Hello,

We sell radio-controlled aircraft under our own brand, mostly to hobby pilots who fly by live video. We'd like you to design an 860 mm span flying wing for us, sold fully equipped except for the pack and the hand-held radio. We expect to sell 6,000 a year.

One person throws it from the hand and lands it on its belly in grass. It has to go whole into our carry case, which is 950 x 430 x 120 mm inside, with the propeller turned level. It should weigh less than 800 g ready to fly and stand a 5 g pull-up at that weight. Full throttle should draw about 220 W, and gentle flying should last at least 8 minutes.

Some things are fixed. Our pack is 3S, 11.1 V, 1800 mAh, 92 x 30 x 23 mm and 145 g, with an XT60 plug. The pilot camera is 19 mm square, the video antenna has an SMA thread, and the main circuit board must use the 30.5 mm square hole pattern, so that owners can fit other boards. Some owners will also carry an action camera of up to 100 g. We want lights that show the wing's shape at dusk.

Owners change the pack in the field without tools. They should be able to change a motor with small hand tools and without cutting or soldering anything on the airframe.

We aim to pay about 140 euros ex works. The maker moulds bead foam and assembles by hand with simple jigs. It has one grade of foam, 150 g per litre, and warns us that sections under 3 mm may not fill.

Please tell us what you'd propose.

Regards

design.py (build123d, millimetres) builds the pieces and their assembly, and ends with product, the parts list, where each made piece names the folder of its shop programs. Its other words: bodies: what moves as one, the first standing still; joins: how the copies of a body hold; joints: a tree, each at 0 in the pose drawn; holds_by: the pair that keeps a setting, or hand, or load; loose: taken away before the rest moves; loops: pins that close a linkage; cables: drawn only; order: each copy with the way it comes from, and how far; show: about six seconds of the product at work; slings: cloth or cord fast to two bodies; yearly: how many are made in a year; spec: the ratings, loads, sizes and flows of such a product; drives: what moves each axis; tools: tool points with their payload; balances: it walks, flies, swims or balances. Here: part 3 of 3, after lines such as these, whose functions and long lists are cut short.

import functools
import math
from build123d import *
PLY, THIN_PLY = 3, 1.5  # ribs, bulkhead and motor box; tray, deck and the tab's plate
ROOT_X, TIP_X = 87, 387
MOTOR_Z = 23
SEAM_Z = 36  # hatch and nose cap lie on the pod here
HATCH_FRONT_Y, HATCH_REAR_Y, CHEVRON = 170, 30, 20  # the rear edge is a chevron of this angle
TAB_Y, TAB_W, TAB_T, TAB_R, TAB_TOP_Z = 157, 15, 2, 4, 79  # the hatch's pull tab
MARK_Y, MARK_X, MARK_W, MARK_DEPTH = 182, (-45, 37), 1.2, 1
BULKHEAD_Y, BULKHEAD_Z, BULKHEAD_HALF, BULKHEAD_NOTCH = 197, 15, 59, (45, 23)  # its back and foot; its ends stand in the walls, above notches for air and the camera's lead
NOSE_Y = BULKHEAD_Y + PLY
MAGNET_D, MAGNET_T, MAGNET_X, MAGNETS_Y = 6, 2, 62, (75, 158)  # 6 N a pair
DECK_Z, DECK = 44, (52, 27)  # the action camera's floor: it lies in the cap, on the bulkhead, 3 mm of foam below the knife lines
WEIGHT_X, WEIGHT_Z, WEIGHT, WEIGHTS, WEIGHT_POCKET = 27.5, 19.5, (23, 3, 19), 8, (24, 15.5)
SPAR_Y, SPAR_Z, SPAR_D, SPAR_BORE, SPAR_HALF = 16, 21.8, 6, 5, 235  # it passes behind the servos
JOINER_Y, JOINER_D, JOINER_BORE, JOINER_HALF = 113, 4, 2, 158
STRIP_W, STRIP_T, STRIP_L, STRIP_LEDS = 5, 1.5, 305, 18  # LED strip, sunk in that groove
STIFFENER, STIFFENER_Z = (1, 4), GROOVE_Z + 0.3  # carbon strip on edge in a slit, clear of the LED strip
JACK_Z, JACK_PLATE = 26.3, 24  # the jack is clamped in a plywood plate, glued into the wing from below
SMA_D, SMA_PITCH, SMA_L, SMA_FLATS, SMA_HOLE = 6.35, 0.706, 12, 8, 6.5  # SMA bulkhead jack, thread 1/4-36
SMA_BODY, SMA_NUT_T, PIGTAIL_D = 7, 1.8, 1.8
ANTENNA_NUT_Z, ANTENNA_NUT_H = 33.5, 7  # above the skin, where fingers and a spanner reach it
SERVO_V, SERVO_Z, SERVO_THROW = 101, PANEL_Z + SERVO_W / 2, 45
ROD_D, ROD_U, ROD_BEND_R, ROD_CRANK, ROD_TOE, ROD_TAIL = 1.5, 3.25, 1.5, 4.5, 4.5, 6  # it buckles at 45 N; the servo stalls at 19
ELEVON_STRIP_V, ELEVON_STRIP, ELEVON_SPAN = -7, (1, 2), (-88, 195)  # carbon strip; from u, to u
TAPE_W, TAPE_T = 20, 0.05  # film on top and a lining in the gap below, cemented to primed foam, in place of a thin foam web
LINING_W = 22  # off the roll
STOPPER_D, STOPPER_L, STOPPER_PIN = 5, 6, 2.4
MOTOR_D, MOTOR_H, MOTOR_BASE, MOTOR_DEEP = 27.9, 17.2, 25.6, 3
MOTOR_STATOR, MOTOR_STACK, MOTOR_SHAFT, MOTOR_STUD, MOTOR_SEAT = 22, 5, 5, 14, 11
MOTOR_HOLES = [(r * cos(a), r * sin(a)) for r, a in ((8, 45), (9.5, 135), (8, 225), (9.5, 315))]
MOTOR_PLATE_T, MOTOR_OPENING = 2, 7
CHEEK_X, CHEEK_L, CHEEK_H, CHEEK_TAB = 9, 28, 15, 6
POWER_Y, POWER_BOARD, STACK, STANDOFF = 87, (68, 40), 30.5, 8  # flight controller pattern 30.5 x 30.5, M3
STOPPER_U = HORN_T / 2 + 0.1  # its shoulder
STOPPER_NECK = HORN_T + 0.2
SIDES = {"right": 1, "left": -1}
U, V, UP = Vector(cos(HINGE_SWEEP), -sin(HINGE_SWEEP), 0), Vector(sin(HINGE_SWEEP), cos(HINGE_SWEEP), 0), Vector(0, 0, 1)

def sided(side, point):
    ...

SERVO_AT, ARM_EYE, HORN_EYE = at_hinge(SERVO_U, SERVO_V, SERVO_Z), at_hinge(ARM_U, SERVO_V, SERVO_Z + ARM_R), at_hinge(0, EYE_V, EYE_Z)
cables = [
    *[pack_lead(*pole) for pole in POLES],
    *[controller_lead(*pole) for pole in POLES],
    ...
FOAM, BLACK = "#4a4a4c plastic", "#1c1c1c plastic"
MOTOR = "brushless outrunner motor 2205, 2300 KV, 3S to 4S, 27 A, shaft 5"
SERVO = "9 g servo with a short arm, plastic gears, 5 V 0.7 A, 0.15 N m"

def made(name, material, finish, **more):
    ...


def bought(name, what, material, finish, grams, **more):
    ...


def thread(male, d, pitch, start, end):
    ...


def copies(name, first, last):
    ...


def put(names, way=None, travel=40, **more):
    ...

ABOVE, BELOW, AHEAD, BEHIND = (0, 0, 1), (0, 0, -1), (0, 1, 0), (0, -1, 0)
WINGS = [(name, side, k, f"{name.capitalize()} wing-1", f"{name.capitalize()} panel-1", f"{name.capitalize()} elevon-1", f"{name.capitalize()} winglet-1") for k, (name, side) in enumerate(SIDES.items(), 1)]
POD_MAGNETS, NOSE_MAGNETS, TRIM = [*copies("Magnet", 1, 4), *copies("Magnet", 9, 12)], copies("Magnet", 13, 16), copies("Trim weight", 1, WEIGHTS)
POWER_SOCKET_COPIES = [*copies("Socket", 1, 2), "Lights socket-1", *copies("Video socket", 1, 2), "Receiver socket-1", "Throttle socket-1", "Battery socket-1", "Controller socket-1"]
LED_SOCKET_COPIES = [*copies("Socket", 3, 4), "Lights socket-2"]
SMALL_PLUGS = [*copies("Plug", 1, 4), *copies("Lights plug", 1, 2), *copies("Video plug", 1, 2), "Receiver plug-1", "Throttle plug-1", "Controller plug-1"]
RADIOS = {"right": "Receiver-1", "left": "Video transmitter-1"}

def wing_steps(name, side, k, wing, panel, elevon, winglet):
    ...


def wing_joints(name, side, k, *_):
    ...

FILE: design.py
def wing_joins(name, side, k, wing, panel, elevon, winglet):
    return [[a, b, "glue"] for a, b in (
        (wing, "Pod-1"), (wing, "Main spar-1"), (wing, "Joiner-1"), (panel, wing), (f"Tip rib-{k}", wing), (winglet, f"Tip rib-{k}"), (winglet, wing), (f"Edge skin-{k}", wing),
        (f"Wing stiffener-{k}", wing), (f"LED strip-{k}", wing), (f"Bay frame-{k}", panel), (f"Bay frame-{k}", wing), (RADIOS[name], wing), (f"Servo case-{k}", wing),
        (f"Hinge tape-{k}", wing), (f"Hinge tape-{k}", elevon), (f"Hinge lining-{k}", wing), (f"Hinge lining-{k}", elevon), (f"Elevon strip-{k}", elevon), (f"Horn plate-{k}", elevon), (f"Horn-{k}", f"Horn plate-{k}"),
        (f"Horn backing-{k}", f"Horn-{k}"), (f"Horn backing-{k}", elevon), (f"Cheek-{k}", "Firewall-1"), (f"Cheek-{k}", "Main spar-1"))]


def fly(right, left, turns, seconds):
    return {"move": {"right servo": right, "left servo": left, "propeller": 360 * turns}, "seconds": seconds, "steady": True}


product = {
    "name": "FPV flying wing, 860 mm span",
    "yearly": 6000,
    "pieces": {
        **{name: entry for piece in ("Pod", "Hatch", "Nose cap", *[f"{hand} {part}" for part in ("wing", "panel", "elevon", "winglet") for hand in ("Right", "Left")])
           for name, entry in made(piece, "foam", FOAM).items()},
        **made("Pull tab", "ABS", BLACK),
        **made("Tip rib", "plywood", "beech"),
        **made("Tray", "plywood", "plywood"),
        **made("Firewall", "plywood", "black paint"),
        **made("Cheek", "plywood", "plywood"),
        **made("Bulkhead", "plywood", "plywood"),
        **made("Camera deck", "plywood", "plywood"),
        **made("Tab plate", "plywood", "plywood"),
        **made("Jack plate", "plywood", "plywood"),
        **made("Motor plate", "phenolic laminate", BLACK),
        **made("Horn plate", "phenolic laminate", "#5a5a5c plastic"),
        **made("Edge skin", "PET", "#303032 plastic", flexible=True),
        **made("Hinge tape", "PET", FOAM, flexible=True),
        **made("Bay frame", "ABS", BLACK),
        **made("Bay cover", "ABS", BLACK),
        **made("Horn", "PA6", BLACK),
        **made("Horn backing", "PA6", BLACK),
        **made("Pushrod", "stainless steel 304", "stainless steel"),
        **made("Power board", "FR4", "green plastic"),
        **made("LED board", "FR4", "green plastic"),
        **bought("Main spar", f"pultruded carbon tube {SPAR_D} x {SPAR_BORE} x {2 * SPAR_HALF}", "carbon fibre", BLACK, 6.3),
        **bought("Joiner", f"pultruded carbon tube {JOINER_D} x {JOINER_BORE} x {2 * JOINER_HALF}", "carbon fibre", BLACK, 4.6),
        **bought("Wing stiffener", f"pultruded carbon strip {STIFFENER[1]} x {STIFFENER[0]} x {STRIP_L}", "carbon fibre", BLACK, 1.9),
        **bought("Elevon strip", "pultruded carbon strip 2 x 1 x 276", "carbon fibre", BLACK, 0.9),
        **bought("Hinge lining", f"self-adhesive polyester hinge tape {LINING_W} x {TAPE_T}, {ELEVON_SPAN[1] - ELEVON_SPAN[0]} long", "PET", FOAM, 0.4, flexible=True),
        **bought("Propeller", "two-blade propeller 6 x 4 inch, bore 5, balanced, to 30,000 rpm", "PA6-GF30", "#2a2a2a plastic", 3.6),
        **bought("Motor base", MOTOR, "aluminium 7075", "black anodised", 4.1, threads=[thread(False, 3, 0.5, (x, y, 0), (x, y, MOTOR_DEEP)) for x, y in MOTOR_HOLES]),
        **bought("Motor stator", MOTOR, "copper on silicon steel", "copper", 12.2),
        **bought("Motor bell", MOTOR, "aluminium and steel", "aluminium", 12.8, threads=[thread(True, 5, 0.8, (0, 0, MOTOR_H), (0, 0, MOTOR_H + MOTOR_STUD))]),
        **bought("Servo case", SERVO, "pa6, glass-filled", "#5a5a5c plastic", 8.3),
        **bought("Servo output", SERVO, "pom", "white plastic", 0.3),
        **bought("Servo arm", SERVO, "pom", "white plastic", 0.4),
        **bought("Stopper", "pushrod linkage stopper for 1.5 mm wire", "brass", "nickel", 0.8,
                 threads=[thread(True, 2, 0.4, (0, 0, -STOPPER_NECK), (0, 0, -STOPPER_NECK - 2.4)), thread(False, 3, 0.5, (0, 0, STOPPER_L), (0, 0, ROD_U - STOPPER_U - 0.1))]),
        **bought("Speed controller", "brushless speed controller 30 A, 2S to 4S, with low-voltage cut-off", "FR4 in heat-shrink sleeve", "red plastic", 9),
        **bought("Battery", "lithium polymer battery pack 3S 11.1 V 1800 mAh 45C", "lithium polymer", "#28348c plastic", 145),
        **bought("Strap", "hook-and-loop cinch strap 20 x 200, with buckle", "fabric", "black fabric", 3),
        **bought("Trim weight", "self-adhesive steel balance weight 10 g", "steel", "zinc steel", 10),
        **bought("Camera", "micro FPV camera 19 x 19, 5 to 22 V 1 W, M8 lens", "ABS", BLACK, 6),
        **bought("Video transmitter", "video transmitter 5.8 GHz 200 mW, 7 to 24 V, U.FL socket", "FR4 and tin plate", "zinc steel", 6),
        **bought("Antenna jack", "right-angle SMA bulkhead jack on a U.FL pigtail", "brass", "brass", 3, threads=[thread(True, SMA_D, SMA_PITCH, (0, 0, 0), (0, 0, SMA_L))]),
        **bought("Jack nut", "SMA panel nut 1/4-36, 8 across flats", "brass", "brass", 0.4, threads=[thread(False, SMA_D, SMA_PITCH, (0, 0, 0), (0, 0, SMA_NUT_T))]),
        **bought("Antenna", "mushroom antenna 5.8 GHz, SMA", "ABS on coaxial cable", BLACK, 11, threads=[thread(False, SMA_D, SMA_PITCH, (0, 0, ANTENNA_NUT_Z), (0, 0, JACK_Z + SMA_L))]),
        **bought("Receiver", "radio receiver 2.4 GHz, 4 channels, 5 V, with failsafe", "ABS", BLACK, 5),
        **bought("LED strip", f"self-adhesive, lacquered LED strip {STRIP_W} x {STRIP_L}, {STRIP_LEDS} addressable RGB LEDs, 5 V 2.5 W", "flexible circuit", "white plastic", 2.5),
        **bought("Socket", "JST XH board socket, 3 ways, 3 A", "PA66 and tinned brass", "white plastic", 0.3),
        **bought("Plug", "JST XH crimp plug, 3 ways, 3 A", "PA66 and tinned bronze", "white plastic", 0.3),
        **bought("Lights socket", "JST XH board socket, 4 ways, 3 A", "PA66 and tinned brass", "white plastic", 0.4),
        **bought("Lights plug", "JST XH crimp plug, 4 ways, 3 A", "PA66 and tinned bronze", "white plastic", 0.4),
        **bought("Receiver socket", "JST XH board socket, 5 ways, 3 A", "PA66 and tinned brass", "white plastic", 0.5),
        **bought("Receiver plug", "JST XH crimp plug, 5 ways, 3 A", "PA66 and tinned bronze", "white plastic", 0.5),

        **bought("Throttle socket", "JST XH board socket, 2 ways, 3 A", "PA66 and tinned brass", "white plastic", 0.2),
        **bought("Throttle plug", "JST XH crimp plug, 2 ways, 3 A", "PA66 and tinned bronze", "white plastic", 0.2),
        **bought("Video socket", "JST PH board socket, 3 ways, 2 A", "PA66 and tinned brass", "white plastic", 0.2),
        **bought("Video plug", "JST PH crimp plug, 3 ways, 2 A", "PA66 and tinned bronze", "white plastic", 0.1),
        **bought("Controller socket", "XT30UPB board connector, female, 30 A", "PA66 and gilt brass", "yellow plastic", 1),
        **bought("Controller plug", "XT30U cable plug, male, 30 A", "PA66 and gilt brass", "yellow plastic", 0.8),
        **bought("Phase socket", "MR30 cable connector, female, 3 poles, 30 A", "PA66 and gilt brass", "yellow plastic", 1.2),
        **bought("Phase plug", "MR30 cable plug, male, 3 poles, 30 A", "PA66 and gilt brass", "yellow plastic", 1.2),
        **bought("Battery socket", "XT60PW board connector, male, 45 A", "PA66 and gilt brass", "yellow plastic", 3.5),
        **bought("Battery plug", "XT60 cable plug, female, 45 A", "PA66 and gilt brass", "yellow plastic", 3.5),
        **bought("Standoff", f"hexagon standoff M3 x {STANDOFF}, female-female, 5.5 across flats", "aluminium 6061", "black anodised", 0.4, threads=[thread(False, 3, 0.5, (0, 0, 0), (0, 0, STANDOFF))]),
        "Magnet": {"bought": f"MAGNET {MAGNET_D}x{MAGNET_T}"},
        # Every machine screw and plain nut is set with thread-locker, which has no join of its own here
        "Motor screw": {"bought": "ISO7380 M3x5"},
        "Mount screw": {"bought": "ISO4762 M2x8"},
        "Mount nut": {"bought": "ISO4032 M2"},
        "Tray screw": {"bought": "ISO7380 M3x5"},
        "Board screw": {"bought": "ISO7380 M3x5"},
        "Cover screw": {"bought": "TAPPING 2.2x6.5", "finish": "blackened steel"},
        "Set screw": {"bought": "ISO4026 M3x3"},
        "Stopper nut": {"bought": "ISO4032 M2"},
        "Propeller washer": {"bought": "ISO7089 M5", "finish": "blackened steel"},
        "Propeller nut": {"bought": "ISO7040 M5", "finish": "blackened steel"},
    },
    "bodies": {
        "airframe": ["Pod-1"],
        "hatch": ["Hatch-1", "Pull tab-1", "Tab plate-1", *copies("Magnet", 5, 8)],
        "rotor": ["Motor bell-1", "Propeller-1", "Propeller washer-1", "Propeller nut-1"],
        **{f"{name} {body}": members for name, side, k, wing, panel, elevon, winglet in WINGS for body, members in (
            ("servo arm", [f"Servo output-{k}", f"Servo arm-{k}"]),
            ("pushrod", [f"Pushrod-{k}", f"Stopper-{k}", f"Set screw-{k}", f"Stopper nut-{k}"]),
            ("elevon", [elevon, f"Elevon strip-{k}", f"Horn plate-{k}", f"Horn-{k}", f"Horn backing-{k}"]))},
    },
    "joins": [
        *[join for wing in WINGS for join in wing_joins(*wing)],
        *[[name, "Pod-1", "glue"] for name in ("Tray-1", "Bulkhead-1", "Firewall-1", "Cheek-1", "Cheek-2", "Main spar-1", "Joiner-1", *POD_MAGNETS)],
        *[[name, "Nose cap-1", "glue"] for name in ("Camera deck-1", *NOSE_MAGNETS)],
        *[[below, above, "magnet"] for below, above in zip(POD_MAGNETS[4:], NOSE_MAGNETS)],
        *[[name, "Firewall-1", "glue"] for name in copies("Mount nut", 1, 2)],
        *[[name, "Hatch-1", "glue"] for name in ("Pull tab-1", "Tab plate-1", *copies("Magnet", 5, 8))],
        ["Jack plate-1", "Left wing-1", "glue"],
        # These, the receiver and the video transmitter sit on double-sided tape and peel off
        *[[name, "Tray-1", "glue"] for name in ("Speed controller-1", "Phase socket-1", "LED board-1")],
        ["Camera-1", "Bulkhead-1", "glue"],
        *[[name, behind, "glue"] for name, behind in zip(TRIM, ["Bulkhead-1", "Bulkhead-1", *TRIM])],
        *[[name, "Power board-1", "solder"] for name in POWER_SOCKET_COPIES],
        *[[name, "LED board-1", "solder"] for name in LED_SOCKET_COPIES],
        # The plugs grip by their contacts and pull out by hand
        *[[plug, plug.replace("Plug", "Socket").replace("plug", "socket"), "press"] for plug in (*SMALL_PLUGS, "Phase plug-1", "Battery plug-1")],
        # The strap closes by hook and loop
        ["Strap-1", "Battery-1", "tie"],
        ["Strap-1", "Tray-1", "tie"],
    ],
    "joints": [
        {"name": "propeller", "type": "hinge", "on": "airframe", "moves": "rotor", "at": [0, -MOTOR_PLATE_T, MOTOR_Z], "axis": list(BEHIND)},
        *[joint for wing in WINGS for joint in wing_joints(*wing)],
        # Four pairs of magnets hold the hatch on; it is pulled right off by its tab to reach the pack's plug and the lights' button
        {"name": "hatch", "type": "slide", "on": "airframe", "moves": "hatch", "at": [0, TAB_Y, SEAM_Z], "axis": list(ABOVE), "range": [0, 80], "loose": True, "holds_by": ["Magnet-5", "Magnet-1"]},
    ],
    "loops": [{"between": [f"{name} pushrod", f"{name} elevon"], "at": list(sided(side, HORN_EYE)), "axis": list(sided(side, U) * side)} for name, side in SIDES.items()],
    "slings": [[f"Hinge lining-{k}", "airframe", f"{name} elevon"] for name, side, k, *_ in WINGS],  # it is fast to wing and elevon, and folds with the tape
    "drives": [
        {"joint": "propeller", "by": ["Motor stator-1", "Motor bell-1"], "rated": 0.08, "peak": 0.1, "speed": 6 * 20000},
        *[{"joint": f"{name} servo", "by": [f"Servo case-{k}", f"Servo output-{k}"], "rated": 0.05, "peak": 0.15, "speed": 500} for name, side, k, *_ in WINGS],
    ],
    "tools": [{"on": "Camera deck-1", "at": [0, (MARK_Y + NOSE_Y) / 2, DECK_Z + THIN_PLY], "payload_kg": 0.1}],  # an action camera, in place of the trim weights; it isn't drawn
    # It flies. It balances 128 behind the nose, on the rear edge of its marks; the neutral point lies at 147, 9 % of the 213 mean chord behind that
    "balances": True,
    "cables": cables,
    "order": [
        {"group": "jack", "steps": [put("Jack plate-1"), put("Antenna jack-1", BELOW), put("Jack nut-1", ABOVE)]},
        *[step for wing in WINGS for step in wing_steps(*wing)],
        {"group": "motor", "steps": [put(["Motor base-1", "Motor stator-1", "Motor bell-1"]), put("Motor plate-1", AHEAD), put(copies("Motor screw", 1, 4), AHEAD)]},
        {"group": "motor box", "steps": [put("Firewall-1"), put(copies("Mount nut", 1, 2), AHEAD), put(copies("Cheek", 1, 2), AHEAD)]},
        {"group": "nose cap", "steps": [put("Nose cap-1"), put("Camera deck-1", BELOW), put(NOSE_MAGNETS, BELOW)]},
        {"group": "power board", "steps": [put("Power board-1"), put(POWER_SOCKET_COPIES, ABOVE)]},
        {"group": "LED board", "steps": [put("LED board-1"), put(LED_SOCKET_COPIES, ABOVE)]},
        {"group": "tray", "steps": [
            put("Tray-1"), put(copies("Standoff", 1, 4), ABOVE), put(copies("Tray screw", 1, 4), BELOW), put("@power board", ABOVE), put(copies("Board screw", 1, 4), ABOVE),
            put("@LED board", ABOVE), put("Speed controller-1", ABOVE), put("Phase socket-1", BEHIND)]},
        {"group": "hatch", "steps": [put("Hatch-1"), put("Tab plate-1", BELOW), put("Pull tab-1", BELOW, 60), put(copies("Magnet", 5, 8), BELOW)]},
        put("Pod-1"),
        put(POD_MAGNETS, ABOVE),
        put("@motor box", BEHIND, CHEEK_L + 10),
        put("@tray", ABOVE),
        put("Bulkhead-1", ABOVE),
        put(["Main spar-1", "Joiner-1"], (1, 0, 0), SPAR_HALF + ROOT_X + 10),
        *[put(f"@{name} wing", (side, 0, 0), SPAR_HALF - ROOT_X + 10) for name, side in SIDES.items()],
        put("Phase plug-1", path=[[-19, 0, 0], [0, -12, 0], [0, 0, 10.5], [0, -70, 0]]),  # on the motor's leads, through the tunnel
        put("@motor", BEHIND, 20),
        put(copies("Mount screw", 1, 2), BEHIND, 30),
        put("Antenna-1", ABOVE),
        put("Camera-1", ABOVE),
        *[put(TRIM[k:k + 2], ABOVE) for k in range(0, WEIGHTS, 2)],
        put(SMALL_PLUGS, ABOVE),
        put("@nose cap", ABOVE),
        put("Propeller-1", BEHIND, 20),
        put("Propeller washer-1", BEHIND, 20),
        put("Propeller nut-1", BEHIND, 20),
        put("Battery-1", path=[[0, HATCH_FRONT_Y - BULKHEAD_Y - 5, 0], [0, 0, 50]]),  # through the hatch, as for each flight
        put("Strap-1", in_place="tied"),  # it lies open under the tray's bridge, whose slots are open from above, until the pack is in
        put("Battery plug-1", path=[[0, 10, 0], [0, 0, 50]]),
        put("@hatch", ABOVE),
    ],
    "show": [{"move": {"hatch": 60}, "seconds": 0.6}, {"move": {"hatch": 0}, "seconds": 0.6}, fly(0, 0, 3, 0.6), fly(-SERVO_THROW, -SERVO_THROW, 7, 0.8),
             fly(SERVO_THROW, SERVO_THROW, 12, 1), fly(-SERVO_THROW, SERVO_THROW, 17, 1), fly(SERVO_THROW, -SERVO_THROW, 22, 1), fly(0, 0, 25, 0.6)],
    "spec": {
        "size": [860, 385, 100],
        "grams": 615,
        "volts": 11.1,
        "watts": 220,
        "mates": [["Power board-1", "holes 30.5"]],
    },
}
